Treatment works, pump stations and small chemical plants need a shut-off valve for DN50 lines that carry waste water and sludge. Solids settle in the line, and an ordinary valve then fails to close. They want a wafer knife gate valve with a handwheel: a plate that cuts through the deposit, in a body clamped between the pipe flanges. Flow at these points runs one way only.

The valve stands outdoors or in wet pits and is worked by one person, often after months at rest. It must stay where it is left, and turn clockwise to shut. A leak to the outside must be curable without draining the line. Once the valve is out of the line, a worn shut-off seal must be replaceable with hand tools.

| Item | Target or limit |
|---|---|
| Volume | 2,000 a year |
| Gap in the pipe | 48 mm face to face |
| Pipe flanges | EN 1092 DN50 PN10/16: 165 mm outside, four M16 bolts on a 125 mm circle, straddling the centre lines; gasket bore 61 mm |
| Passage when open | a 45 mm ball |
| Pressure | 10 bar working; shell test 15 bar, shut-off test 11 bar |
| Medium | water, sludge, dilute chemicals, 0 to 100 °C |
| Effort at 10 bar | at most 200 N at the rim |
| Abuse | 350 N at the rim without damage |
| Full stroke | at most 20 turns |
| Height above pipe axis, open | at most 400 mm |
| Handwheel, over everything | at most 200 mm |
| Mass | at most 9 kg |
| Works cost | about €130 |

## Design

**What the line and the hand demand**

1. **Pressure load.** The gate is sealed on a 59 mm circle. At 10 bar that gives π/4 × 59² × 1 MPa = 2.7 kN across the gate.

2. **Thrust along the stem.** Friction at 0.3 takes 0.8 kN. Pressure on the gate's 78 × 6 section adds 0.5 kN, and I allow 0.7 kN for packing drag. The total is about 2 kN, an estimate still to be tested.

3. **Abuse load.** The wheel is 174 mm over its grips, so 350 N gives 30.5 N m. I design for 31 N m.

**A 48 mm gap with bolts in the gate's way**

4. **Lugs, not a solid disc.** A solid disc 160 mm across and 48 mm thick weighs over 6 kg with its bore and slot cut, before any stuffing box. Against 9 kg for the whole valve, that is too much. The body is two 16 mm flanges with four lugs each, 14 mm apart, joined by a chest 22 mm thick.

5. **Two bolts through, two blind.** The upper bolts sit 44.2 mm to each side of the axis. An 18 mm through hole would reach in to 35.2 mm, but the gate reaches out to 39 mm. The lower lugs therefore have 18 mm through holes, and the upper ones have M16 threads 12 mm deep from each face. The slot narrows to 7 mm beside them, which leaves 4.5 mm of wall under the flat floor of each hole.

6. **Investment-cast 304.** The gate's slot is up to 155 mm deep and only 7 mm wide at its edges. Milling it from solid is impractical, and a sand casting would need the same deep cut to clean it up. At 2,000 a year a wax die is justified. It asks for even walls, fillets and a hollow that draws out through the top.

**Tight on settled solids**

7. **A seat on one side.** A seal on both sides of the gate would hold in both directions, but the brief needs one, so one EPDM ring on the outlet side is enough. Bare metal would be cheaper, but a trapped grain would hold it open.

8. **Squeeze limited by metal.** The ring is 8.2 mm high and the gate squeezes it by 1.2 mm, or 15%. Line pressure pushes the gate 0.2 mm further, onto a machined land, and the squeeze stops at 17%. The land has about 600 mm² in contact, so line pressure loads it to about 4.6 MPa.

9. **A ring that cannot wash out.** Its 3.4 mm foot is nipped in a 3 mm undercut groove. A 304 sleeve, pressed in with 0.03 mm of grip, backs it from inside. The inlet bore is 56 mm so that the 55 mm sleeve can pass, and it still lies inside the 61 mm gasket.

10. **Wedges for low pressure.** Two wedges cast low in the slot meet a 30° bevel on the gate and push its tip onto the rubber. A smaller ramp on the other face rides over the rubber without cutting it. Between them a 0.5 mm edge remains to cut solids.

11. **Gate thickness set by the pin.** At the abuse thrust of 7.6 kN (decision 14), an 8 mm pin bears on 6 mm plate at 7,600 / (8 × 6) = 158 MPa. In 5 mm plate it would be 190 MPa, which leaves too little below the roughly 205 MPa yield of 304.

**Sixteen turns, and it stays put**

12. **The nut turns and the stem rises.** A screw working inside the gate would save height, but its thread would run in sludge. Here the thread stays out of the medium. Fully open, the stem ends 360 mm above the pipe axis, which the 400 mm limit allows.

13. **Tr18 × 4, left hand.** The stroke is 64 mm, so 20 turns need a lead of at least 3.2 mm. With friction at 0.13 the thread locks itself only below about 6.8 mm. A 4 mm lead gives 16 turns and a lead angle of 4.5°. Clockwise shuts only with a left-hand thread.

14. **Effort.** At 2 kN the thread takes 3.5 N m and the collar 4.7 N m. That is about 8 N m, or 95 N at the 86 mm rim radius. By the same ratio 31 N m gives 7.6 kN. With fresh grease, at a friction of 0.10, it gives about 9.5 kN.

15. **Nut and bearing.** The free-cutting brass nut runs in a tin bronze bush, with a phosphor bronze thrust washer under the wheel. A grease nipple feeds a groove in its journal. At full opening about five turns of thread still carry load.

**A yoke that clears the pipe flange**

16. **Flat plates and a milled head.** The pipe flange reaches 82.5 mm from the axis, so the yoke plates start at 94 mm. The yoke is out of the medium, so the cost aim puts it in powder-coated S235, not in stainless steel. Two 4 mm laser-cut plates and a block of flat bar need no casting tool. A 350 N sideways pull on the wheel bends each plate with 175 N × 67.5 mm = 11.8 N m. Across the bolt holes that is 120 MPa, plus 26 MPa from the thrust.

17. **The head bends under the thrust.** Each side carries 3.8 kN on a 20.5 mm lever, or 78 N m. The section beside the bush, less the grease hole, has a modulus of about 560 mm³. The stress is 140 MPa against a yield of 235.

**Sealing round a flat plate**

18. **Adjustable packing.** Three rings of 8 mm braided PTFE-graphite surround the gate above a PTFE guide. The gland has about 10 mm of thread left for taking up wear, and that is done with the line full.

**Making**

- Body and gland: investment cast, solution annealed, machined, passivated.
- Gate: laser cut from 6 mm plate, drilled, edges rounded, bevelled, polished.
- Seat: compression moulded, parted away from the sealing nose.
- Retainer, stem, stem nut, bush: turned. The stem's fork and the nut's hexagon are milled.
- Guide: milled from 5 mm PTFE sheet in one set-up.
- Thrust washer and yoke plates: laser cut.
- Yoke head: milled from flat bar, with bore and threads masked for coating.
- Handwheel: sand-cast ductile iron, with 4° of draft on the rim and rim walls of about 4.2 mm; hub bored and broached.
- Bought: packing, studs, bolts, nuts, washers, clevis pin and split pin, grease nipple, KM5 lock nut.

**Assembly**

1. Pass the seat down the slot and work its foot into the groove. Press in the retainer through the inlet, with silicone grease on the rubber.
2. Lay in the guide, screw in the studs and slide in the gate.
3. Fit the packing with staggered joints, then gland, washers and nuts.
4. Pin the stem to the gate and spread the split pin.
5. Run the stem nut onto the stem. Press bush and nipple into the head, and set the head over the nut.
6. Bolt on both plates.
7. Fit thrust washer, wheel and lock nut, with thread-locking compound. Run a full stroke and test with water.

**Check against the brief**

- Gap and flanges: met, 48 mm and four M16 positions on 125 mm.
- 45 mm ball: met, about 49.4 mm. The 0.5 mm end float and the pin's play let the gate's tip hang 0.6 mm into the 50 mm bore.
- Working pressure, shell at 15 bar, shut-off at 11 bar: to be tested.
- Medium and temperature: materials chosen for it; to be tested. By 100 °C the PTFE guide grows about 1 mm in length but has 0.2 mm of room, so it needs a larger gap.
- Outdoors and wet pits: not shown. The blackened lock nut and the head's bare bore and threads still need rust protection.
- Effort: about 95 N by estimate, with nothing allowed for cutting deposit; to be tested, also on settled solids and after months at rest.
- Abuse, 350 N: not yet met. At 7.6 kN the head is at 140 MPa, the yoke plates at 146, the stem's neck at 78 and the gate's pin hole at 158, all below yield. At 9.5 kN the pin hole reaches 198 against 205, which is too close, so the pin must be thicker. The yoke joints slip, as told below. Wheel, stem nut, bearing bush, clevis pin and wedges are to be tested.
- Turns: met, 16. Clockwise to shut: met. Stays where left: met by the lead angle, 4.5° against a friction angle of 5.9° even with fresh grease.
- Height: met, 360 mm. Wheel: met, 174 mm. Mass: met, 7.4 kg.
- Outside leak curable without draining: met by the gland nuts for about 10 mm of wear. After that it is missed: new packing needs the line emptied. Whether that will do is still to be asked of the buyer; if not, the box needs a port for injecting packing under pressure.
- Seal replaceable with hand tools: a ledge in the retainer takes a puller or drift; to be tested.
- Works cost: not costed; to be priced against the €130. Lugs, the mild-steel yoke and the single seat serve it.

Trade-offs, all but one of which I accept:

- The valve is tight one way only, and a cast arrow shows which.
- The upper flange threads are only 12 mm deep, so they need studs of the right length.
- At each end of the yoke, four bolts at 11 kN each hold about 6.6 kN by friction at 0.15. Full abuse, at 7.6 kN or more, shifts the plates within their 9 mm holes. This one I don't accept, and it stays open: before release, dowels or a shoulder must take the thrust.
- The retainer's 0.03 mm grip needs closely held diameters.
- The open stem thread needs regular greasing, and mineral grease must not reach the EPDM.

design.py (build123d, millimetres) builds the pieces and their assembly, and ends with product, the parts list, where each made piece names the folder of its shop programs. Its other words: bodies: what moves as one, the first standing still; joins: how the copies of a body hold; joints: a tree, each at 0 in the pose drawn; stops: copies that meet at the end of a range; couples: gears, screws, belts and cables; order: each copy with the way it comes from, and how far; show: about six seconds of the product at work; stands: false if it is held, hung or bolted down; mounted: what a wall, door or bench holds; set: formed after fitting; part_of: the larger machine; yearly: how many are made in a year; spec: the ratings, loads, sizes and flows of such a product; lead: screwed in along its way.

FILE: design.py
"""Wafer knife gate valve DN50 PN10, one-way, with rising stem and handwheel."""
from math import atan, cos, degrees, hypot, radians, tan

from build123d import *

# In the valve's frame x runs from the bore up the stem, z along the bore toward the inlet, y across.

# Pipe faces, drilled to EN 1092 DN50 PN10/16; the gasket face stands only a little above the lugs
BORE, FACE_TO_FACE, FACE_D, FACE_H, RING_D = 50, 48, 96, 1, 100
BOLT_CIRCLE, LUG_R, LUG_FLARE, LUG_BLEND, LUG_GAP, LUG_HOLE = 125, 17.5, 5, 8, 14, 18
BLIND_THREAD, BLIND_PITCH, BLIND_DEPTH, BLIND_BOSS_D = 16, 2, 12, 22  # depth and the boss between the lugs
BLIND_POINT_D = 10  # the floor round the drill's point is flat, which spares the wall to the gate's slot
GASKET_GROOVES, GASKET_GROOVE_DEPTH, CHAMFER = (63, 74, 85), 0.4, 0.5
INLET_BORE = 56  # lets the retainer through, and lies inside the EN 1514-1 gasket's bore of 61
FACE_Z = FACE_TO_FACE / 2
LUG_Z = FACE_Z - FACE_H
LUG_XY = BOLT_CIRCLE / 2 * cos(radians(45))

# Chest, stuffing box and top flange
CHEST_W, CHEST_EDGE, BLEND, CAST_EDGE, ARROW_X, ARROW_H, BEAD_R = 97, 3.8, 2, 1, 15, 0.6, 2.4
BOX_X, BOX_W, BOX_CORNER = 78, 109, 6
FLARE_X, FLANGE_X, TOP_X, FLANGE_W, FLANGE_CORNER, FLANGE_ROUND = 92, 102, 115, 150, 20, 4
CHEST_T, BOX_T, FLANGE_T = 22, 36, 44  # along the bore
PACKING, PACKING_ROWS, BOX_FLOOR = 8, 3, 84
PACKING_H, PACKING_SWELL = 7.2, 1  # the gland squeezes each ring by a tenth, and it swells by that volume toward the gate

# Gate; x is counted from the centre of its round end
GATE_W, GATE_T, GATE_TOP, GATE_CORNER, GATE_EDGE = 78, 6, 169.5, 13, 1.5
BEVEL_ANGLE, BEVEL_DEPTH, BEVEL_R = 30, 3.3, 51  # on the inlet side
RAMP_DEPTH, RAMP_R = 2.2, 42  # a lesser bevel on the seat side, which rides onto the rubber
SLOT_W, SLOT_T, THROAT_T, WEDGE_Y, WEDGE_W = 80, 8.5, 11, 20, 10
RAIL_X, RAIL_GAP, RAIL_PLAY, RAIL_ROUND = 54, 65, 0.5, 2.5  # up to RAIL_X the slot narrows along the gate's edges, beside the blind holes
LAND_D, LAND_CUT_D, LAND_PLAY = 81, 82, 0.2  # the machined land that carries the gate under pressure, outside the seal's path
GUIDE_T, GUIDE_PLAY, ROOM_PLAY = 5, 0.25, 0.1
STROKE, LIFT = 64, 14  # the gate stands LIFT off its wedges
PACKING_L, PACKING_W = GATE_W + 2 * PACKING, GATE_T + 2 * PACKING
LAND_Z = -GATE_T / 2 - LAND_PLAY

# Seat, its pocket and groove in the body, and the retainer that locks it there; heights from the groove's floor
RECESS_Z, POCKET_D, GROOVE_D, GROOVE_H = -10, 63, 72, 3
SEAT_FOOT_D, SEAT_FOOT_H, SEAT_SHOULDER, SEAT_NOSE, SEAT_SQUEEZE, SEAT_STRETCH = 67, 3.4, 4.5, 2.2, 1.2, 0.6
SLEEVE_D, SLEEVE_L, RETAINER_GRIP, RETAINER_GAP, LEAD_IN = 55, 9, 0.03, 1, 0.4
PULLER_D, PULLER_L = 53, 3.5  # a ledge in the sleeve's end for a puller or drift
SEAT_H = -GATE_T / 2 + SEAT_SQUEEZE - RECESS_Z
RETAINER_H = -GATE_T / 2 - RETAINER_GAP - RECESS_Z

# Gland; heights from the tip of its nose
GLAND_H, EAR_ROOT, EAR_TIP, STUD_Y = 31, 16, 18.5, 66
GLAND_PLAY, GLAND_GAP = 0.3, 0.8  # to the box and to the gate
STUD_L, STUD_END, STUD_THREAD = 40, 10, 22  # DIN 939 M8
PACKING_X = BOX_FLOOR + GUIDE_T
GLAND_X = PACKING_X + PACKING_ROWS * PACKING_H

# Yoke, on M8 bolts
BOLT, BOLT_PITCH, BOLT_CLEAR, BOLT_DEPTH, WASHER_T, WIDE_WASHER_T = 8, 1.25, 9, 12.5, 1.6, 2
PLATE_X, PLATE_L, PLATE_W, PLATE_T, PLATE_CORNER = 94, 157, 55, 4, 1
FOOT_BOLT_X, HEAD_BOLT_X, BOLT_SPAN, YOKE_BOSS_X, YOKE_BOSS_D = 104, 239, 35, 103, 22
YOKE_Z, HEAD_H = 32, 20  # half the room between the plates, and the head's height
HEAD_GROOVE_W, HEAD_GROOVE_H, HEAD_RECESS_D = 12, 5, 40  # room for the open gate and the collar
NIPPLE_D, NIPPLE_L, NIPPLE_GRIP, GREASE_Z, GREASE_D = 6, 5, 0.1, 15.5, 3  # DIN 3405 flush nipple in the head's side
HEAD_X = HEAD_BOLT_X - HEAD_H / 2

# Stem thread ISO 2904 Tr18x4, left hand
STEM_D, LEAD, THREAD_DEPTH, THREAD_ROOT, FLANK, NUT_BORE = 18, 4, 2.25, 1.4, 15, 14
STEM_L, STEM_CHAMFER = 150, 2.5
FORK_D, FORK_L, FORK_FLATS, FORK_SLOT, FORK_DEPTH = 24, 31, 18, 6.3, 24
FORK_HOLE, FORK_PLAY, NECK_D, NECK_L = 8.1, 0.3, 13, 8
PIN_D, PIN_L, PIN_HEAD_D, PIN_HEAD_H, SPLIT_HOLE, SPLIT_Z = 8, 24, 14, 3, 2, 20.5  # ISO 2341 B, with an ISO 1234 split pin
STEM_X = LIFT + GATE_TOP - FORK_DEPTH
STEM_START = FORK_L + LEAD  # where the groove begins, in the neck

# Stem nut and its bearing; heights from the collar's underside
COLLAR_D, COLLAR_H, JOURNAL_D, FORK_ROOM_D, FORK_ROOM_H = 39, 4, 32, 25, 6
BUSH_D, BUSH_GRIP, THRUST_T, RUNNING_PLAY, END_FLOAT = 36, 0.05, 2, 0.12, 0.5
THRUST_BORE, THRUST_D = 32.4, 42
HUB_FLATS, HUB_CORNERS, HUB_PLAY, HUB_NIP = 27, 30.5, 0.1, 0.5  # the hexagon that the wheel drives by
GREASE_GROOVE_D, GREASE_GROOVE_W = 30, 2.5
LOCK_THREAD, LOCK_PITCH, LOCK_D, LOCK_H, NUT_L = 25, 1.5, 38, 7, 40.5  # DIN 981 KM5
LOCK_RELIEF_D, LOCK_RELIEF_L = 22.8, 2.5
NUT_X = STEM_X + FORK_L + STROKE - LIFT - FORK_ROOM_H
BUSH_X = NUT_X + COLLAR_H
BUSH_L = HEAD_X + HEAD_H - BUSH_X
HEAD_RECESS_H = HEAD_H - BUSH_L + THRUST_T
SHOULDER = COLLAR_H + BUSH_L + THRUST_T + END_FLOAT
GREASE_X = HEAD_X + GREASE_Z

# Handwheel; heights from the hub's underside
WHEEL_D, RIM_W, RIM_FOOT, RIM_TOP, RIM_ROUND, DRAFT = 172, 18, 7, 21, 8, 4
RIM_WALL = 4.2  # iron runs no thinner in sand
HUB_D, HUB_H, DISH, DISH_CENTRE = 44, 14, 9, 9
SPOKES, SPOKE_W, SPOKE_FOOT, SPOKE_ROUND, WINDOW_R, FLUTE_L, FLUTE_W = 5, 17, 2, 3, 9, 40, 7
RIBS, RIB_R, RIB_H, RIB_TOP, WHEEL_TURN = 18, 7, 1, 19.5, -20
HUB_SEAT_END = SHOULDER + HUB_H - HUB_NIP - LOCK_RELIEF_L
NUT_START = (STEM_X + STEM_START + LEAD / 2 - NUT_X - LEAD * WHEEL_TURN / 360) % LEAD
AXIS_Z = WHEEL_D / 2

ON_BASE = (Align.CENTER, Align.CENTER, Align.MIN)


def turned(points, arc=360):
    """Revolves an outline of (radius, z) about z."""
    with BuildPart() as piece:
        with BuildSketch(Plane.XZ):
            Polygon(*points, align=None)
        revolve(axis=Axis.Z, revolution_arc=arc)
    return piece.part


def tapped_hole(d, pitch, depth, point_d=None):
    """A blind tapped hole down from z = 0, drilled 1.5 pitches deeper with a 140 degree point, which may be narrower than its floor."""
    core, floor = round(d - pitch, 1) / 2, depth + 1.5 * pitch
    rim = [(core, -floor), (point_d / 2, -floor)] if point_d else [(core, -floor)]
    return turned([(0, 0), (d / 2, 0), (d / 2, -depth), (core, -depth), *rim, (0, -floor - rim[-1][0] * tan(radians(20)))])


def thread_turn(root_r, outward):
    """One left-hand turn of the trapezoidal groove, which opens outward (1) or inward (-1) from its root."""
    depth = THREAD_DEPTH + 0.25
    mouth_r, mouth = root_r + outward * depth, THREAD_ROOT / 2 + depth * tan(radians(FLANK))
    with BuildPart() as turn:
        with BuildLine():
            Helix(LEAD, LEAD, root_r, lefthand=True)
        with BuildSketch(Plane.XZ):
            Polygon((root_r, -THREAD_ROOT / 2), (mouth_r, -mouth), (mouth_r, mouth), (root_r, THREAD_ROOT / 2), align=None)
        sweep(is_frenet=True)
    return turn.part


def bevel_cut(r, depth):
    """What a bevel of radius r, so deep at the tip, takes from the upper face of the gate, whose middle is z = 0."""
    slope = tan(radians(BEVEL_ANGLE))
    edge = GATE_T / 2 - depth
    return Pos(r - GATE_W / 2, 0) * Rot(0, 0, 90) * turned([(r + 2, edge - 2 * slope), (r + 2, edge + 12 * slope), (r - 12, edge + 12 * slope)], 180)


def slot(width, thickness, edge):
    """A flat room that is round about the bore and runs up the chest."""
    with BuildPart() as room:
        with BuildSketch():
            Circle(width / 2)
            Rectangle(BOX_X, width, align=(Align.MIN, Align.CENTER))
        extrude(amount=thickness / 2, both=True)
        fillet([e for e in room.edges() if e.center().X < BOX_X - 1 and abs(e.center().Z) > 1], edge)
    return room.part


def gate_room(stock=0):
    """The cast hollow in the body: gate slot with its rails, two wedges and the land that they jam the gate on, throat and stuffing box."""
    with BuildPart() as wedges:
        with Locations((-GATE_W / 2, WEDGE_Y), (-GATE_W / 2, -WEDGE_Y)):
            Box(GATE_W / 2, WEDGE_W, SLOT_T)
        add(bevel_cut(BEVEL_R, BEVEL_DEPTH), mode=Mode.INTERSECT)
    with BuildPart() as room:
        add(slot(SLOT_W, GATE_T + 2 * RAIL_PLAY, RAIL_ROUND))
        with Locations((0, 0, -SLOT_T / 2)):
            Cylinder(LAND_D / 2, SLOT_T / 2 + LAND_Z + stock / 2, align=ON_BASE, mode=Mode.SUBTRACT)
        add(slot(RAIL_GAP, SLOT_T, CAST_EDGE / 2))
        add(wedges.part, mode=Mode.SUBTRACT)
        with BuildSketch(Plane.YZ.offset(RAIL_X)):
            RectangleRounded(SLOT_W + CAST_EDGE, THROAT_T, RAIL_ROUND)
        extrude(amount=PACKING_X - RAIL_X)
        with BuildSketch(Plane.YZ.offset(BOX_FLOOR + stock / 2)):
            RectangleRounded(PACKING_L - stock, PACKING_W - stock, PACKING - stock / 2)
        extrude(amount=FLANGE_W / 2)
    return room.part


def pipe_flange(stock):
    """The inlet's flange: a ring with four lugs and a raised face."""
    with BuildSketch() as lug:
        with BuildLine():
            nose = CenterArc((BOLT_CIRCLE / 2, 0), LUG_R, LUG_FLARE - 90, 180 - 2 * LUG_FLARE)
            root = LUG_R / cos(radians(LUG_FLARE)) + (BOLT_CIRCLE - BORE) / 2 * tan(radians(LUG_FLARE))
            Polyline(nose @ 1, (BORE / 2, root), (BORE / 2, -root), nose @ 0)
        make_face()
    with BuildPart() as flange:
        with BuildSketch(Plane.XY.offset(LUG_GAP / 2)) as outline:
            Circle(RING_D / 2)
            with PolarLocations(0, 4, 45):
                add(lug.sketch)
            fillet([v for v in outline.vertices() if hypot(v.X, v.Y) < RING_D / 2 + 1], LUG_BLEND)
        extrude(amount=LUG_Z - LUG_GAP / 2)
        fillet(flange.edges().group_by(Axis.Z)[-1], CAST_EDGE)
        with Locations((0, 0, LUG_Z)):
            Cylinder(FACE_D / 2, FACE_H + stock, align=ON_BASE)
    return flange.part


def stuffing_box(stock):
    """The box's outside, which flares into the top flange and carries the yoke's bosses."""
    with BuildPart() as box:
        for x, w, t, r in ((BOX_X, BOX_W, BOX_T, BOX_CORNER), (FLARE_X, BOX_W, BOX_T, BOX_CORNER),
                           (FLANGE_X, FLANGE_W, FLANGE_T, FLANGE_CORNER), (TOP_X, FLANGE_W, FLANGE_T, FLANGE_CORNER)):
            with BuildSketch(Plane.YZ.offset(x)):
                RectangleRounded(w, t, r)
        loft(ruled=True)
        fillet([e for e in box.edges() if round(e.center().X, 2) in (FLARE_X, FLANGE_X)], FLANGE_ROUND)
        fillet(box.edges().group_by(Axis.X)[0], BLEND)
        fillet(box.edges().group_by(Axis.X)[-1], FLANGE_ROUND)
        with Locations((YOKE_BOSS_X, BOLT_SPAN / 2), (YOKE_BOSS_X, -BOLT_SPAN / 2)):
            Cylinder(YOKE_BOSS_D / 2, 2 * (YOKE_Z + stock))
        fillet([e for e in box.edges() if abs(e.center().Z) < YOKE_Z - BLEND and e.bounding_box().size.Z < BLEND * 2
                and all(abs(hypot(p.X - YOKE_BOSS_X, abs(p.Y) - BOLT_SPAN / 2) - YOKE_BOSS_D / 2) < 0.02 for p in (e @ 0, e @ 0.5, e @ 1))], BLEND)
    return box.part


def body_shell(stock=0):
    """The outside of the body, with stock on the faces that are machined."""
    flange = pipe_flange(stock)
    with BuildPart() as shell:
        with BuildSketch():
            Circle(CHEST_W / 2)
            Rectangle(BOX_X, CHEST_W, align=(Align.MIN, Align.CENTER))
        extrude(amount=CHEST_T / 2, both=True)
        fillet([e for e in shell.edges() if e.center().X < BOX_X - 1 and abs(e.center().Z) > 1], CHEST_EDGE)
        add([stuffing_box(stock), flange, Rot(180, 0, 0) * flange])
        on_chest = [e for e in shell.edges() if e.center().X > CHEST_W / 2 and abs(e.center().Y) < CHEST_W / 2 - CHEST_EDGE
                    and all(abs(abs(p.Z) - CHEST_T / 2) < 0.01 for p in (e @ 0, e @ 1))]
        fillet(on_chest, BLEND)
        with Locations((LUG_XY, LUG_XY), (LUG_XY, -LUG_XY)):
            Cylinder(BLIND_BOSS_D / 2, LUG_GAP)
        with GridLocations(0, RING_D - 2 * BEAD_R - CHAMFER, 1, 2):
            Cylinder(BEAD_R, LUG_GAP)
        with BuildSketch(Plane.XZ.offset(CHEST_W / 2)), Locations((ARROW_X, 0)):  # the arrow points with the flow
            Polygon((0, -5), (4, 0), (1.5, 0), (1.5, 5), (-1.5, 5), (-1.5, 0), (-4, 0), align=None)
        extrude(amount=ARROW_H)
    return shell.part


def passage():
    """Outlet bore, the retainer's press seat, the seat's groove and pocket, the cut that faces the land, and the inlet bore."""
    outlet, sleeve, inlet, shoulder, face, c = BORE / 2, SLEEVE_D / 2, INLET_BORE / 2, RECESS_Z - SLEEVE_L, FACE_Z, CHAMFER
    groove, pocket, land, step, top = GROOVE_D / 2, POCKET_D / 2, LAND_CUT_D / 2, RECESS_Z + GROOVE_H, LAND_Z + GROOVE_H
    return turned([(0, -face), (outlet + c, -face), (outlet, c - face), (outlet, shoulder), (sleeve, shoulder), (sleeve, RECESS_Z),
                   (groove, RECESS_Z), (groove, step), (pocket, step), (pocket, LAND_Z), (land, LAND_Z), (land, top),
                   (inlet, top), (inlet, face - c), (inlet + c, face), (0, face)])


def make_body():
    g = GASKET_GROOVE_DEPTH
    with BuildPart() as body:
        add(body_shell())
        add(gate_room(), mode=Mode.SUBTRACT)
        add(passage(), mode=Mode.SUBTRACT)
        with Locations((-LUG_XY, LUG_XY), (-LUG_XY, -LUG_XY)):
            Hole(LUG_HOLE / 2)
        for side in (Rot(), Rot(180, 0, 0)):
            with Locations(side):
                add([turned([(d / 2 - g, FACE_Z), (d / 2, FACE_Z - g), (d / 2 + g, FACE_Z)]) for d in GASKET_GROOVES], mode=Mode.SUBTRACT)
                with Locations((LUG_XY, 0, LUG_Z)), GridLocations(0, 2 * LUG_XY, 1, 2):
                    add(tapped_hole(BLIND_THREAD, BLIND_PITCH, BLIND_DEPTH, BLIND_POINT_D), mode=Mode.SUBTRACT)
                with Locations((FOOT_BOLT_X, 0, YOKE_Z)), GridLocations(0, BOLT_SPAN, 1, 2):
                    add(tapped_hole(BOLT, BOLT_PITCH, BOLT_DEPTH), mode=Mode.SUBTRACT)
        with BuildSketch(Plane.YZ.offset(TOP_X)), GridLocations(2 * STUD_Y, 0, 2, 1):
            Circle(BOLT / 2)
        extrude(amount=FLARE_X - TOP_X, mode=Mode.SUBTRACT)
    return body.part


def make_gate():
    with BuildPart() as gate:
        with BuildSketch() as outline:
            Circle(GATE_W / 2)
            Rectangle(GATE_TOP, GATE_W, align=(Align.MIN, Align.CENTER))
            fillet(outline.vertices().group_by(Axis.X)[-1], GATE_CORNER)
        extrude(amount=GATE_T / 2, both=True)
        fillet(gate.edges().group_by(Axis.Z)[0] + gate.edges().group_by(Axis.Z)[-1], GATE_EDGE)
        add(bevel_cut(BEVEL_R, BEVEL_DEPTH), mode=Mode.SUBTRACT)
        add(Rot(180, 0, 0) * bevel_cut(RAMP_R, RAMP_DEPTH), mode=Mode.SUBTRACT)
        with Locations((GATE_TOP - FORK_DEPTH / 2, 0)):
            Hole(FORK_HOLE / 2)
    return gate.part


def make_seat():
    """Moulded small: the retainer spreads it until its lip lies against the pocket's wall, with its foot nipped in the groove."""
    inner, outer, foot = (d / 2 - SEAT_STRETCH for d in (SLEEVE_D, POCKET_D, SEAT_FOOT_D))
    crest = (inner + outer) / 2
    with BuildPart() as seat:
        with BuildSketch(Plane.XZ) as section:
            Polygon((inner, 0), (foot, 0), (foot, SEAT_FOOT_H), (outer, SEAT_FOOT_H), (outer, SEAT_SHOULDER),
                    (crest + SEAT_NOSE / 2, SEAT_H), (crest - SEAT_NOSE / 2, SEAT_H), (inner, SEAT_SHOULDER), align=None)
            fillet(section.vertices().group_by(Axis.Y)[-1], SEAT_NOSE / 2)
        revolve(axis=Axis.Z)
    return seat.part


def make_retainer():
    """A sleeve that lines the bore, backs the seat and keeps its foot in the groove; it stays clear of the gate."""
    r, bore, end, top, c = (SLEEVE_D + RETAINER_GRIP) / 2, BORE / 2, -SLEEVE_L, RETAINER_H, CHAMFER
    return turned([(bore, end + PULLER_L), (PULLER_D / 2, end + PULLER_L), (PULLER_D / 2, end), (r - LEAD_IN, end), (r, end + 3 * LEAD_IN),
                   (r, top - c), (r - c, top), (bore + c, top), (bore, top - c)])


def round_the_gate(gap, outside_play, height):
    """A ring that lies in the stuffing box, with a window for the gate."""
    with BuildPart() as ring:
        with BuildSketch():
            RectangleRounded(PACKING_L - 2 * outside_play, PACKING_W - 2 * outside_play, PACKING - outside_play)
            RectangleRounded(GATE_W + 2 * gap, GATE_T + 2 * gap, GATE_EDGE + gap, mode=Mode.SUBTRACT)
        extrude(amount=height)
    return ring.part


def make_guide():
    """It lies on the box's floor, guides the gate and keeps the packing out of the slot."""
    return round_the_gate(GUIDE_PLAY, ROOM_PLAY, GUIDE_T)


def make_packing():
    return round_the_gate(-PACKING_SWELL, 0, PACKING_H)


def gland_casting():
    nose_w, t = PACKING_L - 2 * GLAND_PLAY, PACKING_W - 2 * GLAND_PLAY
    with BuildPart() as gland:
        with BuildSketch():
            RectangleRounded(FLANGE_W, t, PACKING)
        extrude(amount=GLAND_H)
        with BuildSketch(Plane.XZ):
            Polygon((-FLANGE_W / 2, GLAND_H), (-FLANGE_W / 2, EAR_TIP), (-nose_w / 2, EAR_ROOT), (nose_w / 2, EAR_ROOT),
                    (FLANGE_W / 2, EAR_TIP), (FLANGE_W / 2, GLAND_H), align=None)
        extrude(amount=t, both=True, mode=Mode.INTERSECT)
        with BuildSketch():
            RectangleRounded(nose_w, t, PACKING)
        extrude(amount=GLAND_H)
        fillet(gland.edges().group_by(Axis.Z)[-1], CAST_EDGE)
        with BuildSketch():
            RectangleRounded(GATE_W + 2 * GLAND_GAP, GATE_T + 2 * GLAND_GAP, CAST_EDGE)
        extrude(amount=GLAND_H, mode=Mode.SUBTRACT)
    return gland.part


def make_gland():
    with BuildPart() as gland:
        add(gland_casting())
        with Locations((STUD_Y, 0, GLAND_H), (-STUD_Y, 0, GLAND_H)):
            Hole(BOLT_CLEAR / 2)
    return gland.part


def make_stem():
    r, neck_end = STEM_D / 2, FORK_L + NECK_L
    with BuildPart() as stem:
        add(turned([(0, 0), (FORK_D / 2, 0), (FORK_D / 2, FORK_L - CHAMFER), (FORK_D / 2 - CHAMFER, FORK_L), (NECK_D / 2, FORK_L), (NECK_D / 2, neck_end),
                    (r, neck_end + r - NECK_D / 2), (r, STEM_L - STEM_CHAMFER), (r - STEM_CHAMFER, STEM_L), (0, STEM_L)]))
        turn = thread_turn(r - THREAD_DEPTH, 1)
        for z in range(STEM_START, STEM_L + LEAD, LEAD):
            add(Pos(0, 0, z) * turn, mode=Mode.SUBTRACT)
        Box(FORK_SLOT, FORK_D, FORK_DEPTH + FORK_PLAY, align=ON_BASE, mode=Mode.SUBTRACT)
        with GridLocations(FORK_FLATS + FORK_SLOT, 0, 2, 1):
            Box(FORK_SLOT, FORK_D, FORK_DEPTH, align=ON_BASE, mode=Mode.SUBTRACT)
        with Locations((0, 0, FORK_DEPTH / 2)):
            Cylinder(FORK_HOLE / 2, FORK_D, rotation=(0, 90, 0), mode=Mode.SUBTRACT)
    return stem.part


def nut_outline():
    """The stem nut's outside as (radius, z), from the collar up."""
    journal, seat, thread = (JOURNAL_D - RUNNING_PLAY) / 2, HUB_CORNERS / 2, LOCK_THREAD / 2
    return [(COLLAR_D / 2, 0), (COLLAR_D / 2, COLLAR_H), (journal, COLLAR_H), (journal, SHOULDER), (seat, SHOULDER), (seat, HUB_SEAT_END),
            (LOCK_RELIEF_D / 2, HUB_SEAT_END), (LOCK_RELIEF_D / 2, HUB_SEAT_END + LOCK_RELIEF_L), (thread, HUB_SEAT_END + LOCK_RELIEF_L),
            (thread, NUT_L - 1), (thread - 1, NUT_L)]


def make_stem_nut():
    r, c = NUT_BORE / 2, STEM_CHAMFER
    with BuildPart() as nut:
        add(turned([(FORK_ROOM_D / 2, 0), *nut_outline(), (r + c, NUT_L), (r, NUT_L - c),
                    (r, FORK_ROOM_H + c), (r + c, FORK_ROOM_H), (FORK_ROOM_D / 2, FORK_ROOM_H)]))
        turn = thread_turn(r + THREAD_DEPTH, -1)
        for k in range(int(NUT_L / LEAD) + 1):
            add(Pos(0, 0, NUT_START + k * LEAD) * turn, mode=Mode.SUBTRACT)
        with BuildSketch(Plane.XY.offset(SHOULDER)):
            Circle(JOURNAL_D / 2)
            RegularPolygon((HUB_FLATS - HUB_PLAY) / 2, 6, major_radius=False, mode=Mode.SUBTRACT)
        extrude(amount=HUB_H, mode=Mode.SUBTRACT)
        with Locations((0, 0, GREASE_X - NUT_X - GREASE_GROOVE_W / 2)):
            add(make_ring(GREASE_GROOVE_D, JOURNAL_D, GREASE_GROOVE_W), mode=Mode.SUBTRACT)
    return nut.part


def make_bush():
    r, bore = (BUSH_D + BUSH_GRIP) / 2, JOURNAL_D / 2
    with BuildPart() as bush:
        add(turned([(bore + CHAMFER, 0), (COLLAR_D / 2, 0), (COLLAR_D / 2, THRUST_T), (r, THRUST_T), (r, BUSH_L - 2 * LEAD_IN), (r - LEAD_IN, BUSH_L),
                    (bore, BUSH_L), (bore, CHAMFER)]))
        with Locations(Pos(0, r, GREASE_X - BUSH_X) * Rot(-90, 0, 0)):
            Hole(GREASE_D / 2, r)
    return bush.part


def make_thrust_washer():
    return make_ring(THRUST_BORE, THRUST_D, THRUST_T)


def make_plate():
    with BuildPart() as plate:
        with BuildSketch():
            with Locations((PLATE_X + PLATE_L / 2, 0)):
                RectangleRounded(PLATE_L, PLATE_W, PLATE_CORNER)
            with Locations((FOOT_BOLT_X, 0), (HEAD_BOLT_X, 0)), GridLocations(0, BOLT_SPAN, 1, 2):
                Circle(BOLT_CLEAR / 2, mode=Mode.SUBTRACT)
        extrude(amount=PLATE_T)
    return plate.part


def make_head():
    with BuildPart() as head:
        Box(2 * YOKE_Z, PLATE_W, HEAD_H, align=ON_BASE)
        Box(HEAD_GROOVE_W, PLATE_W, HEAD_GROOVE_H, align=ON_BASE, mode=Mode.SUBTRACT)
        Cylinder(HEAD_RECESS_D / 2, HEAD_RECESS_H, align=ON_BASE, mode=Mode.SUBTRACT)
        with Locations(Pos(0, 0, HEAD_RECESS_H) * Rot(180, 0, 0)):
            CounterSinkHole(BUSH_D / 2, BUSH_D / 2 + CHAMFER, counter_sink_angle=90)
        with Locations(*(Pos(s * YOKE_Z, 0, HEAD_H / 2) * Rot(0, s * 90, 0) for s in (1, -1))), GridLocations(0, BOLT_SPAN, 1, 2):
            add(tapped_hole(BOLT, BOLT_PITCH, BOLT_DEPTH), mode=Mode.SUBTRACT)
        with Locations(Pos(0, PLATE_W / 2, GREASE_Z) * Rot(-90, 0, 0)):
            CounterBoreHole(GREASE_D / 2, NIPPLE_D / 2, NIPPLE_L + 1, PLATE_W / 2)
    return head.part


def wheel_hollow():
    """The room under the dish: the cone below the spokes, the channel in the rim and a flute in each spoke."""
    out, inner, lean = WHEEL_D / 2, WHEEL_D / 2 - RIM_W, tan(radians(DRAFT))
    lip, ceiling = SPOKE_FOOT + DISH, RIM_TOP - RIM_WALL
    slope = degrees(atan(DISH / (inner - HUB_D / 2)))
    with BuildPart() as flute:
        with BuildSketch():
            SlotOverall(FLUTE_L, FLUTE_W)
            split(bisect_by=Plane.XZ)
        revolve(axis=Axis.X)
    with BuildPart() as hollow:
        with BuildSketch(Plane.XZ) as section:
            Polygon((0, 0), (0, SPOKE_FOOT), (HUB_D / 2 - 2, SPOKE_FOOT), (inner - 1, lip), (inner + RIM_WALL, lip),
                    (inner + RIM_WALL + (ceiling - lip) * lean, ceiling), (out - RIM_WALL - (ceiling - RIM_FOOT) * lean, ceiling),
                    (out - RIM_WALL, RIM_FOOT), (out + RIM_W / 2 - 1, RIM_FOOT), (out + RIM_W / 2, 0), align=None)
            fillet(section.vertices().group_by(Axis.Y)[-1], RIM_ROUND / 2)
        revolve(axis=Axis.Z)
        with PolarLocations((HUB_D / 2 + inner) / 2, SPOKES):
            add(Pos(0, 0, SPOKE_FOOT + DISH / 2 - 0.5) * Rot(0, -slope, 0) * flute.part)
    return hollow.part


def wheel_crown():
    """The handwheel as seen from above: rim with grip ribs, dish and windows, all leaning inward."""
    out, inner, hub, lean = WHEEL_D / 2, WHEEL_D / 2 - RIM_W, HUB_D / 2, tan(radians(DRAFT))
    with BuildSketch() as windows:
        Circle(inner - (SPOKE_FOOT + DISH) * lean)
        Circle(hub + 1, mode=Mode.SUBTRACT)
        with PolarLocations(0, SPOKES):
            Rectangle(out, SPOKE_W, align=(Align.MIN, Align.CENTER), mode=Mode.SUBTRACT)
        fillet([v for v in windows.vertices() if hypot(v.X, v.Y) > inner / 2], WINDOW_R)
        fillet([v for v in windows.vertices() if hypot(v.X, v.Y) < hub + 2], WINDOW_R / 2)
    with BuildPart() as rib:
        Cone(RIB_R + RIM_FOOT * lean, RIB_R - (RIB_TOP - RIM_FOOT) * lean, RIB_TOP, align=ON_BASE)
        fillet(rib.edges().sort_by(Axis.Z)[-1], RIB_R - 1)
    with BuildPart() as crown:
        with BuildSketch(Plane.XZ) as section:
            Polygon((0, 0), (out + RIM_FOOT * lean, 0), (out - (RIM_TOP - RIM_FOOT) * lean, RIM_TOP + 1), (0, DISH_CENTRE), align=None)
            fillet(section.vertices().sort_by(Axis.Y)[-1], RIM_ROUND)
        revolve(axis=Axis.Z)
        extrude(windows.sketch, amount=RIM_TOP + 1, taper=-DRAFT, mode=Mode.SUBTRACT)
        dish = crown.faces().filter_by(lambda f: len(f.inner_wires()) == SPOKES).sort_by(Axis.Z)[-1]
        fillet([e for w in dish.inner_wires() for e in w.edges()], SPOKE_ROUND)
        with PolarLocations(out + RIB_H - RIB_R, RIBS):
            add(rib.part)
    return crown.part


def wheel_hub(stock=0):
    lean = tan(radians(DRAFT / 2))
    return turned([(0, -stock), (HUB_D / 2 + stock * lean, -stock), (HUB_D / 2 - (HUB_H + stock) * lean, HUB_H + stock), (0, HUB_H + stock)])


def make_handwheel():
    with BuildPart() as wheel:
        add(wheel_crown())
        add(wheel_hollow(), mode=Mode.SUBTRACT)
        add(wheel_hub())
        with Locations(Rot(180, 0, 0)):
            CounterSinkHole(HUB_FLATS / 2, HUB_FLATS / 2 + CHAMFER, counter_sink_angle=90)
        with BuildSketch():
            RegularPolygon(HUB_FLATS / 2, 6, major_radius=False)
        extrude(amount=HUB_H, mode=Mode.SUBTRACT)
    return wheel.part


def make_ring(bore, outside, height):
    return turned([(bore / 2, 0), (outside / 2, 0), (outside / 2, height), (bore / 2, height)])


def hexagon(height):
    """An M8 head or nut, 13 across flats, with chamfered corners."""
    with BuildPart() as piece:
        with BuildSketch():
            RegularPolygon(6.5, 6, major_radius=False)
        extrude(amount=height)
        add(turned([(0, 0), (6.4, 0), (7.6, 0.8), (7.6, height - 0.8), (6.4, height), (0, height)]), mode=Mode.INTERSECT)
    return piece.part


def make_bolt(length):
    with BuildPart() as bolt:
        add(hexagon(5.3))
        add(turned([(0, 0), (BOLT / 2, 0), (BOLT / 2, 0.6 - length), (BOLT / 2 - 0.6, -length), (0, -length)]))
    return bolt.part


def make_nut():
    with BuildPart() as nut:
        add(hexagon(6.8))
        Hole(BOLT / 2)
    return nut.part


def make_stud():
    with BuildPart() as stud:
        with Locations((0, 0, -STUD_END)):
            Cylinder(BOLT / 2, STUD_END + STUD_L, align=ON_BASE)
        chamfer(stud.edges().filter_by(GeomType.CIRCLE), 0.6)
    return stud.part


def make_gate_pin():
    r, head = PIN_D / 2, PIN_HEAD_D / 2
    with BuildPart() as pin:
        add(turned([(0, -PIN_L), (r - 0.6, -PIN_L), (r, 1 - PIN_L), (r, 0), (head, 0), (head, PIN_HEAD_H - 1), (head - 1, PIN_HEAD_H), (0, PIN_HEAD_H)]))
        with Locations(Pos(0, 0, -SPLIT_Z) * Rot(90, 0, 0)):
            Hole(SPLIT_HOLE / 2)
    return pin.part


def make_split_pin():
    """Its eye lies on the gate pin, and its legs are spread beyond it."""
    wire, eye, spread = 0.9, 1.35, 20
    with BuildPart() as pin:
        with Locations((0, 0, -PIN_D / 2)):
            Cylinder(wire, PIN_D + wire / 2, align=ON_BASE)
        with Locations((0, 0, PIN_D / 2 + eye + wire / 4)):
            Torus(eye, wire / 2, rotation=(90, 0, 0))
        with Locations(*(Pos(0, 0, wire / 2 - PIN_D / 2) * Rot(0, 0, turn) * Rot(0, 180 - spread, 0) for turn in (0, 180))):
            Cylinder(wire / 2, PIN_D / 2 + wire, align=ON_BASE)
    return pin.part


def make_nipple():
    r = (NIPPLE_D + NIPPLE_GRIP) / 2
    return turned([(0, -NIPPLE_L), (r - LEAD_IN, -NIPPLE_L), (r, 2 * LEAD_IN - NIPPLE_L), (r, 0), (4, 0), (4, 1.5), (3, 1.5), (1, 0.3), (0, 0.3)])


def make_wheel_nut():
    with BuildPart() as nut:
        add(turned([(LOCK_THREAD / 2, 0), (LOCK_D / 2, 0), (LOCK_D / 2, LOCK_H - 1.7), (LOCK_D / 2 - 3, LOCK_H), (LOCK_THREAD / 2, LOCK_H)]))
        with PolarLocations(LOCK_D / 2, 4, 20):
            Box(4, 5, LOCK_H, align=ON_BASE, mode=Mode.SUBTRACT)
    return nut.part


VALVE = Pos(0, 0, AXIS_Z) * Rot(-90, 0, 0)
SIDES = (VALVE, VALVE * Rot(180, 0, 0))


def on_stem(x, y=0, turn=0):
    """A place whose z points up the stem, and whose x points along the bore until it is turned."""
    return VALVE * Pos(x, y, 0) * Rot(0, 90, 0) * Rot(0, 0, turn)


if __name__ == "__main__":
    plate, packing, stud, nut = make_plate(), make_packing(), make_stud(), make_nut()
    bolt, washer, wide_washer = make_bolt(16), make_ring(8.4, 16, WASHER_T), make_ring(8.4, 24, WIDE_WASHER_T)
    bolt_seats = [side * Pos(x, s * BOLT_SPAN / 2, YOKE_Z + PLATE_T) for side in SIDES for x in (FOOT_BOLT_X, HEAD_BOLT_X) for s in (1, -1)]
    pin_seat = SIDES[1] * Pos(STEM_X + FORK_DEPTH / 2, 0, FORK_FLATS / 2)
    assembly = Compound(children=[
        VALVE * make_body(),  # Body-1
        VALVE * Pos(0, 0, RECESS_Z) * make_seat(),  # Seat-1
        VALVE * Pos(0, 0, RECESS_Z) * make_retainer(),  # Seat retainer-1
        on_stem(BOX_FLOOR, turn=90) * make_guide(),  # Gate guide-1
        VALVE * Pos(LIFT, 0) * make_gate(),  # Gate-1
        *[on_stem(PACKING_X + k * PACKING_H, turn=90) * packing for k in range(PACKING_ROWS)],  # Packing
        on_stem(GLAND_X, turn=90) * make_gland(),  # Gland-1
        *[on_stem(TOP_X, y) * stud for y in (STUD_Y, -STUD_Y)],  # Gland stud
        *[on_stem(GLAND_X + GLAND_H, y) * wide_washer for y in (STUD_Y, -STUD_Y)],  # Gland washer
        *[on_stem(GLAND_X + GLAND_H + WIDE_WASHER_T, y) * nut for y in (STUD_Y, -STUD_Y)],  # Gland nut
        on_stem(STEM_X) * make_stem(),  # Stem-1
        pin_seat * make_gate_pin(),  # Gate pin-1
        pin_seat * Pos(0, 0, -SPLIT_Z) * Rot(-90, 0, 0) * make_split_pin(),  # Split pin-1
        on_stem(NUT_X, turn=WHEEL_TURN) * make_stem_nut(),  # Stem nut-1
        on_stem(BUSH_X) * make_bush(),  # Bearing bush-1
        on_stem(HEAD_X) * make_head(),  # Yoke head-1
        on_stem(GREASE_X, PLATE_W / 2) * Rot(-90, 0, 0) * make_nipple(),  # Grease nipple-1
        *[side * Pos(0, 0, YOKE_Z) * plate for side in SIDES],  # Yoke plate
        *[seat * washer for seat in bolt_seats],  # Yoke washer
        *[seat * Pos(0, 0, WASHER_T) * bolt for seat in bolt_seats],  # Yoke bolt
        on_stem(HEAD_X + HEAD_H) * make_thrust_washer(),  # Thrust washer-1
        on_stem(NUT_X + SHOULDER, turn=WHEEL_TURN) * make_handwheel(),  # Handwheel-1
        on_stem(NUT_X + SHOULDER + HUB_H) * make_wheel_nut(),  # Wheel nut-1
    ])

STAINLESS = {"material": "stainless steel 304", "finish": "stainless steel"}
BLUE = "#16309c paint"
SHUT, OPEN = -LIFT * 360 / LEAD, (STROKE - LIFT) * 360 / LEAD
ALONG_STEM, FROM_INLET, FROM_OUTLET = [1, 0, 0], [0, 1, 0], [0, -1, 0]


def copies(name, *numbers):
    return [f"{name}-{n}" for n in numbers]


def thread(male, d, pitch, start, end):
    return {"male": male, "d": d, "pitch": pitch, "from": [0, 0, start], "to": [0, 0, end]}


product = {
    "name": "Wafer knife gate valve DN50 PN10 with handwheel",
    "yearly": 2000,
    "part_of": "pipeline",
    "stands": False,
    "mounted": ["Body-1"],
    "pieces": {
        "Body": {"folder": "body", **STAINLESS},  # body and gland are CF8, the casting grade of 304, solution annealed before machining
        "Seat": {"folder": "seat", "material": "rubber EPDM", "finish": "black rubber"},
        "Seat retainer": {"folder": "seat_retainer", **STAINLESS},
        "Gate guide": {"folder": "gate_guide", "material": "PTFE", "finish": "white plastic"},
        "Gate": {"folder": "gate", **STAINLESS},
        "Gland": {"folder": "gland", **STAINLESS},
        "Stem": {"folder": "stem", **STAINLESS},
        "Stem nut": {"folder": "stem_nut", "material": "brass C360", "finish": "brass"},
        "Bearing bush": {"folder": "bearing_bush", "material": "bronze CuSn12", "finish": "bronze"},
        "Thrust washer": {"folder": "thrust_washer", "material": "phosphor bronze", "finish": "bronze"},
        "Yoke head": {"folder": "yoke_head", "material": "mild steel S235", "finish": BLUE},
        "Yoke plate": {"folder": "yoke_plate", "material": "mild steel S235", "finish": BLUE},
        "Handwheel": {"folder": "handwheel", "material": "ductile iron", "finish": BLUE},
        "Packing": {"bought": "braided PTFE-graphite gland packing 8 x 8", "material": "braided PTFE-graphite cord", "finish": "dark grey plastic", "grams": 19},
        "Gland stud": {"bought": f"stud DIN 939 M8x{STUD_L} A2", **STAINLESS,
                       "threads": [thread(True, BOLT, BOLT_PITCH, 0, -STUD_END), thread(True, BOLT, BOLT_PITCH, STUD_L - STUD_THREAD, STUD_L)]},
        "Gland washer": {"bought": "wide washer ISO 7093 size 8 A2", **STAINLESS},
        "Gland nut": {"bought": "ISO4032 M8", **STAINLESS},
        "Gate pin": {"bought": f"clevis pin ISO 2341 B {PIN_D}x{PIN_L} A2, cold drawn", **STAINLESS},
        "Split pin": {"bought": f"split pin ISO 1234 {SPLIT_HOLE}x12 A2", **STAINLESS, "set": True},
        "Grease nipple": {"bought": f"drive-in flush grease nipple DIN 3405 D1a {NIPPLE_D} A2", **STAINLESS},
        "Yoke bolt": {"bought": "ISO4017 M8x16", **STAINLESS},
        "Yoke washer": {"bought": "ISO7089 M8", **STAINLESS},
        "Wheel nut": {"bought": "slotted lock nut DIN 981 KM5", "material": "steel C45", "finish": "blackened steel",
                      "threads": [thread(False, LOCK_THREAD, LOCK_PITCH, 0, LOCK_H)]},
    },
    "bodies": {
        "frame": ["Body-1"],
        "wheel": ["Handwheel-1", "Stem nut-1", "Wheel nut-1"],
        "gate": ["Gate-1", "Stem-1", "Gate pin-1", "Split pin-1"],
    },
    "joins": [
        ["Seat retainer-1", "Body-1", "press"],
        ["Bearing bush-1", "Yoke head-1", "press"],
        ["Grease nipple-1", "Yoke head-1", "press"],
        ["Split pin-1", "Gate pin-1", "linked"],
        ["Wheel nut-1", "Stem nut-1", "glue"],  # screwed tight with medium thread-locking compound, which a spanner undoes
    ],
    "joints": [
        {"name": "wheel", "type": "hinge", "on": "frame", "moves": "wheel", "at": [BUSH_X, 0, AXIS_Z], "axis": ALONG_STEM, "range": [SHUT, OPEN]},
        {"name": "lift", "type": "slide", "on": "frame", "moves": "gate", "at": [LIFT, 0, AXIS_Z], "axis": ALONG_STEM, "range": [-LIFT, STROKE - LIFT]},
    ],
    "couples": [{"follows": "lift", "drive": "wheel", "ratio": LEAD / 360, "left": True, "between": ["Stem-1", "Stem nut-1"]}],
    # Shutting ends where the bevel meets the wedges; a firm hand adds 0.5 and jams the gate on the land
    "stops": [{"joint": "lift", "at": -LIFT, "between": ["Gate-1", "Body-1"]}, {"joint": "lift", "at": STROKE - LIFT, "between": ["Stem-1", "Stem nut-1"]}],
    "order": [
        {"put": ["Body-1"]},
        {"put": ["Seat-1"], "path": [[0, -RECESS_Z - SEAT_H / 2, 0], [TOP_X + SEAT_FOOT_D, 0, 0]]},
        {"put": ["Seat retainer-1"], "from": FROM_INLET, "travel": 45},
        {"put": ["Gate guide-1"], "from": ALONG_STEM, "travel": 35},
        {"put": copies("Gland stud", 1, 2), "from": ALONG_STEM, "travel": 15},
        {"put": ["Gate-1"], "from": ALONG_STEM, "travel": 185},
        *({"put": [ring], "from": ALONG_STEM, "travel": 105} for ring in copies("Packing", 1, 2, 3)),
        {"put": ["Gland-1"], "from": ALONG_STEM, "travel": 80},
        {"put": copies("Gland washer", 1, 2), "from": ALONG_STEM, "travel": 45},
        {"put": copies("Gland nut", 1, 2), "from": ALONG_STEM, "travel": 45},
        {"put": ["Stem-1"], "from": ALONG_STEM, "travel": 30},
        {"put": ["Gate pin-1"], "from": FROM_OUTLET, "travel": 45},
        {"put": ["Split pin-1"], "from": [0, 0, 1], "travel": 20},
        {"put": ["Stem nut-1"], "from": ALONG_STEM, "travel": 80, "lead": -LEAD, "at": [NUT_X, 0, AXIS_Z]},
        {"group": "head", "steps": [{"put": ["Yoke head-1"]}, {"put": ["Bearing bush-1"], "from": [-1, 0, 0], "travel": 25},
                                    {"put": ["Grease nipple-1"], "from": [0, 0, -1], "travel": 10}]},
        {"put": ["@head"], "from": ALONG_STEM, "travel": 85},
        {"put": ["Yoke plate-1"], "from": FROM_INLET, "travel": 20},
        {"put": copies("Yoke washer", 1, 2, 3, 4), "from": FROM_INLET, "travel": 20},
        {"put": copies("Yoke bolt", 1, 2, 3, 4), "from": FROM_INLET, "travel": 20},
        {"put": ["Yoke plate-2"], "from": FROM_OUTLET, "travel": 20},
        {"put": copies("Yoke washer", 5, 6, 7, 8), "from": FROM_OUTLET, "travel": 20},
        {"put": copies("Yoke bolt", 5, 6, 7, 8), "from": FROM_OUTLET, "travel": 20},
        {"put": ["Thrust washer-1"], "from": ALONG_STEM, "travel": 65},
        {"put": ["Handwheel-1"], "from": ALONG_STEM, "travel": 65},
        {"put": ["Wheel nut-1"], "from": ALONG_STEM, "travel": 50},
    ],
    "show": [{"move": {"wheel": OPEN}, "seconds": 3}, {"move": {"wheel": SHUT}, "seconds": 3.5}, {"move": {"wheel": 0}, "seconds": 1}],
    "spec": {
        "size": [371, 174, 174],
        "grams": 7400,
        # A PN10 wafer body with four lugs and no full rim; at DN50 its drilling is that of PN16
        "mates": [["Body-1", "PN16 flange 50", [0, s * FACE_Z, AXIS_Z], [0, s, 0]] for s in (1, -1)],
        "work": [{"drive": "wheel", "by": "hand", "out": "lift", "travel": STROKE, "newtons": 2000}],
        "loads": [{"in": "Body-1", "bar": 10}, {"joint": "wheel", "newton_metres": 31}],
        "flows": [{"of": "water", "bar": 10, "in": [0, FACE_Z - 2, AXIS_Z], "out": [0, 2 - FACE_Z, AXIS_Z], "open": {"wheel": OPEN}, "shut": {"wheel": SHUT}, "bore": BORE}],
    },
}
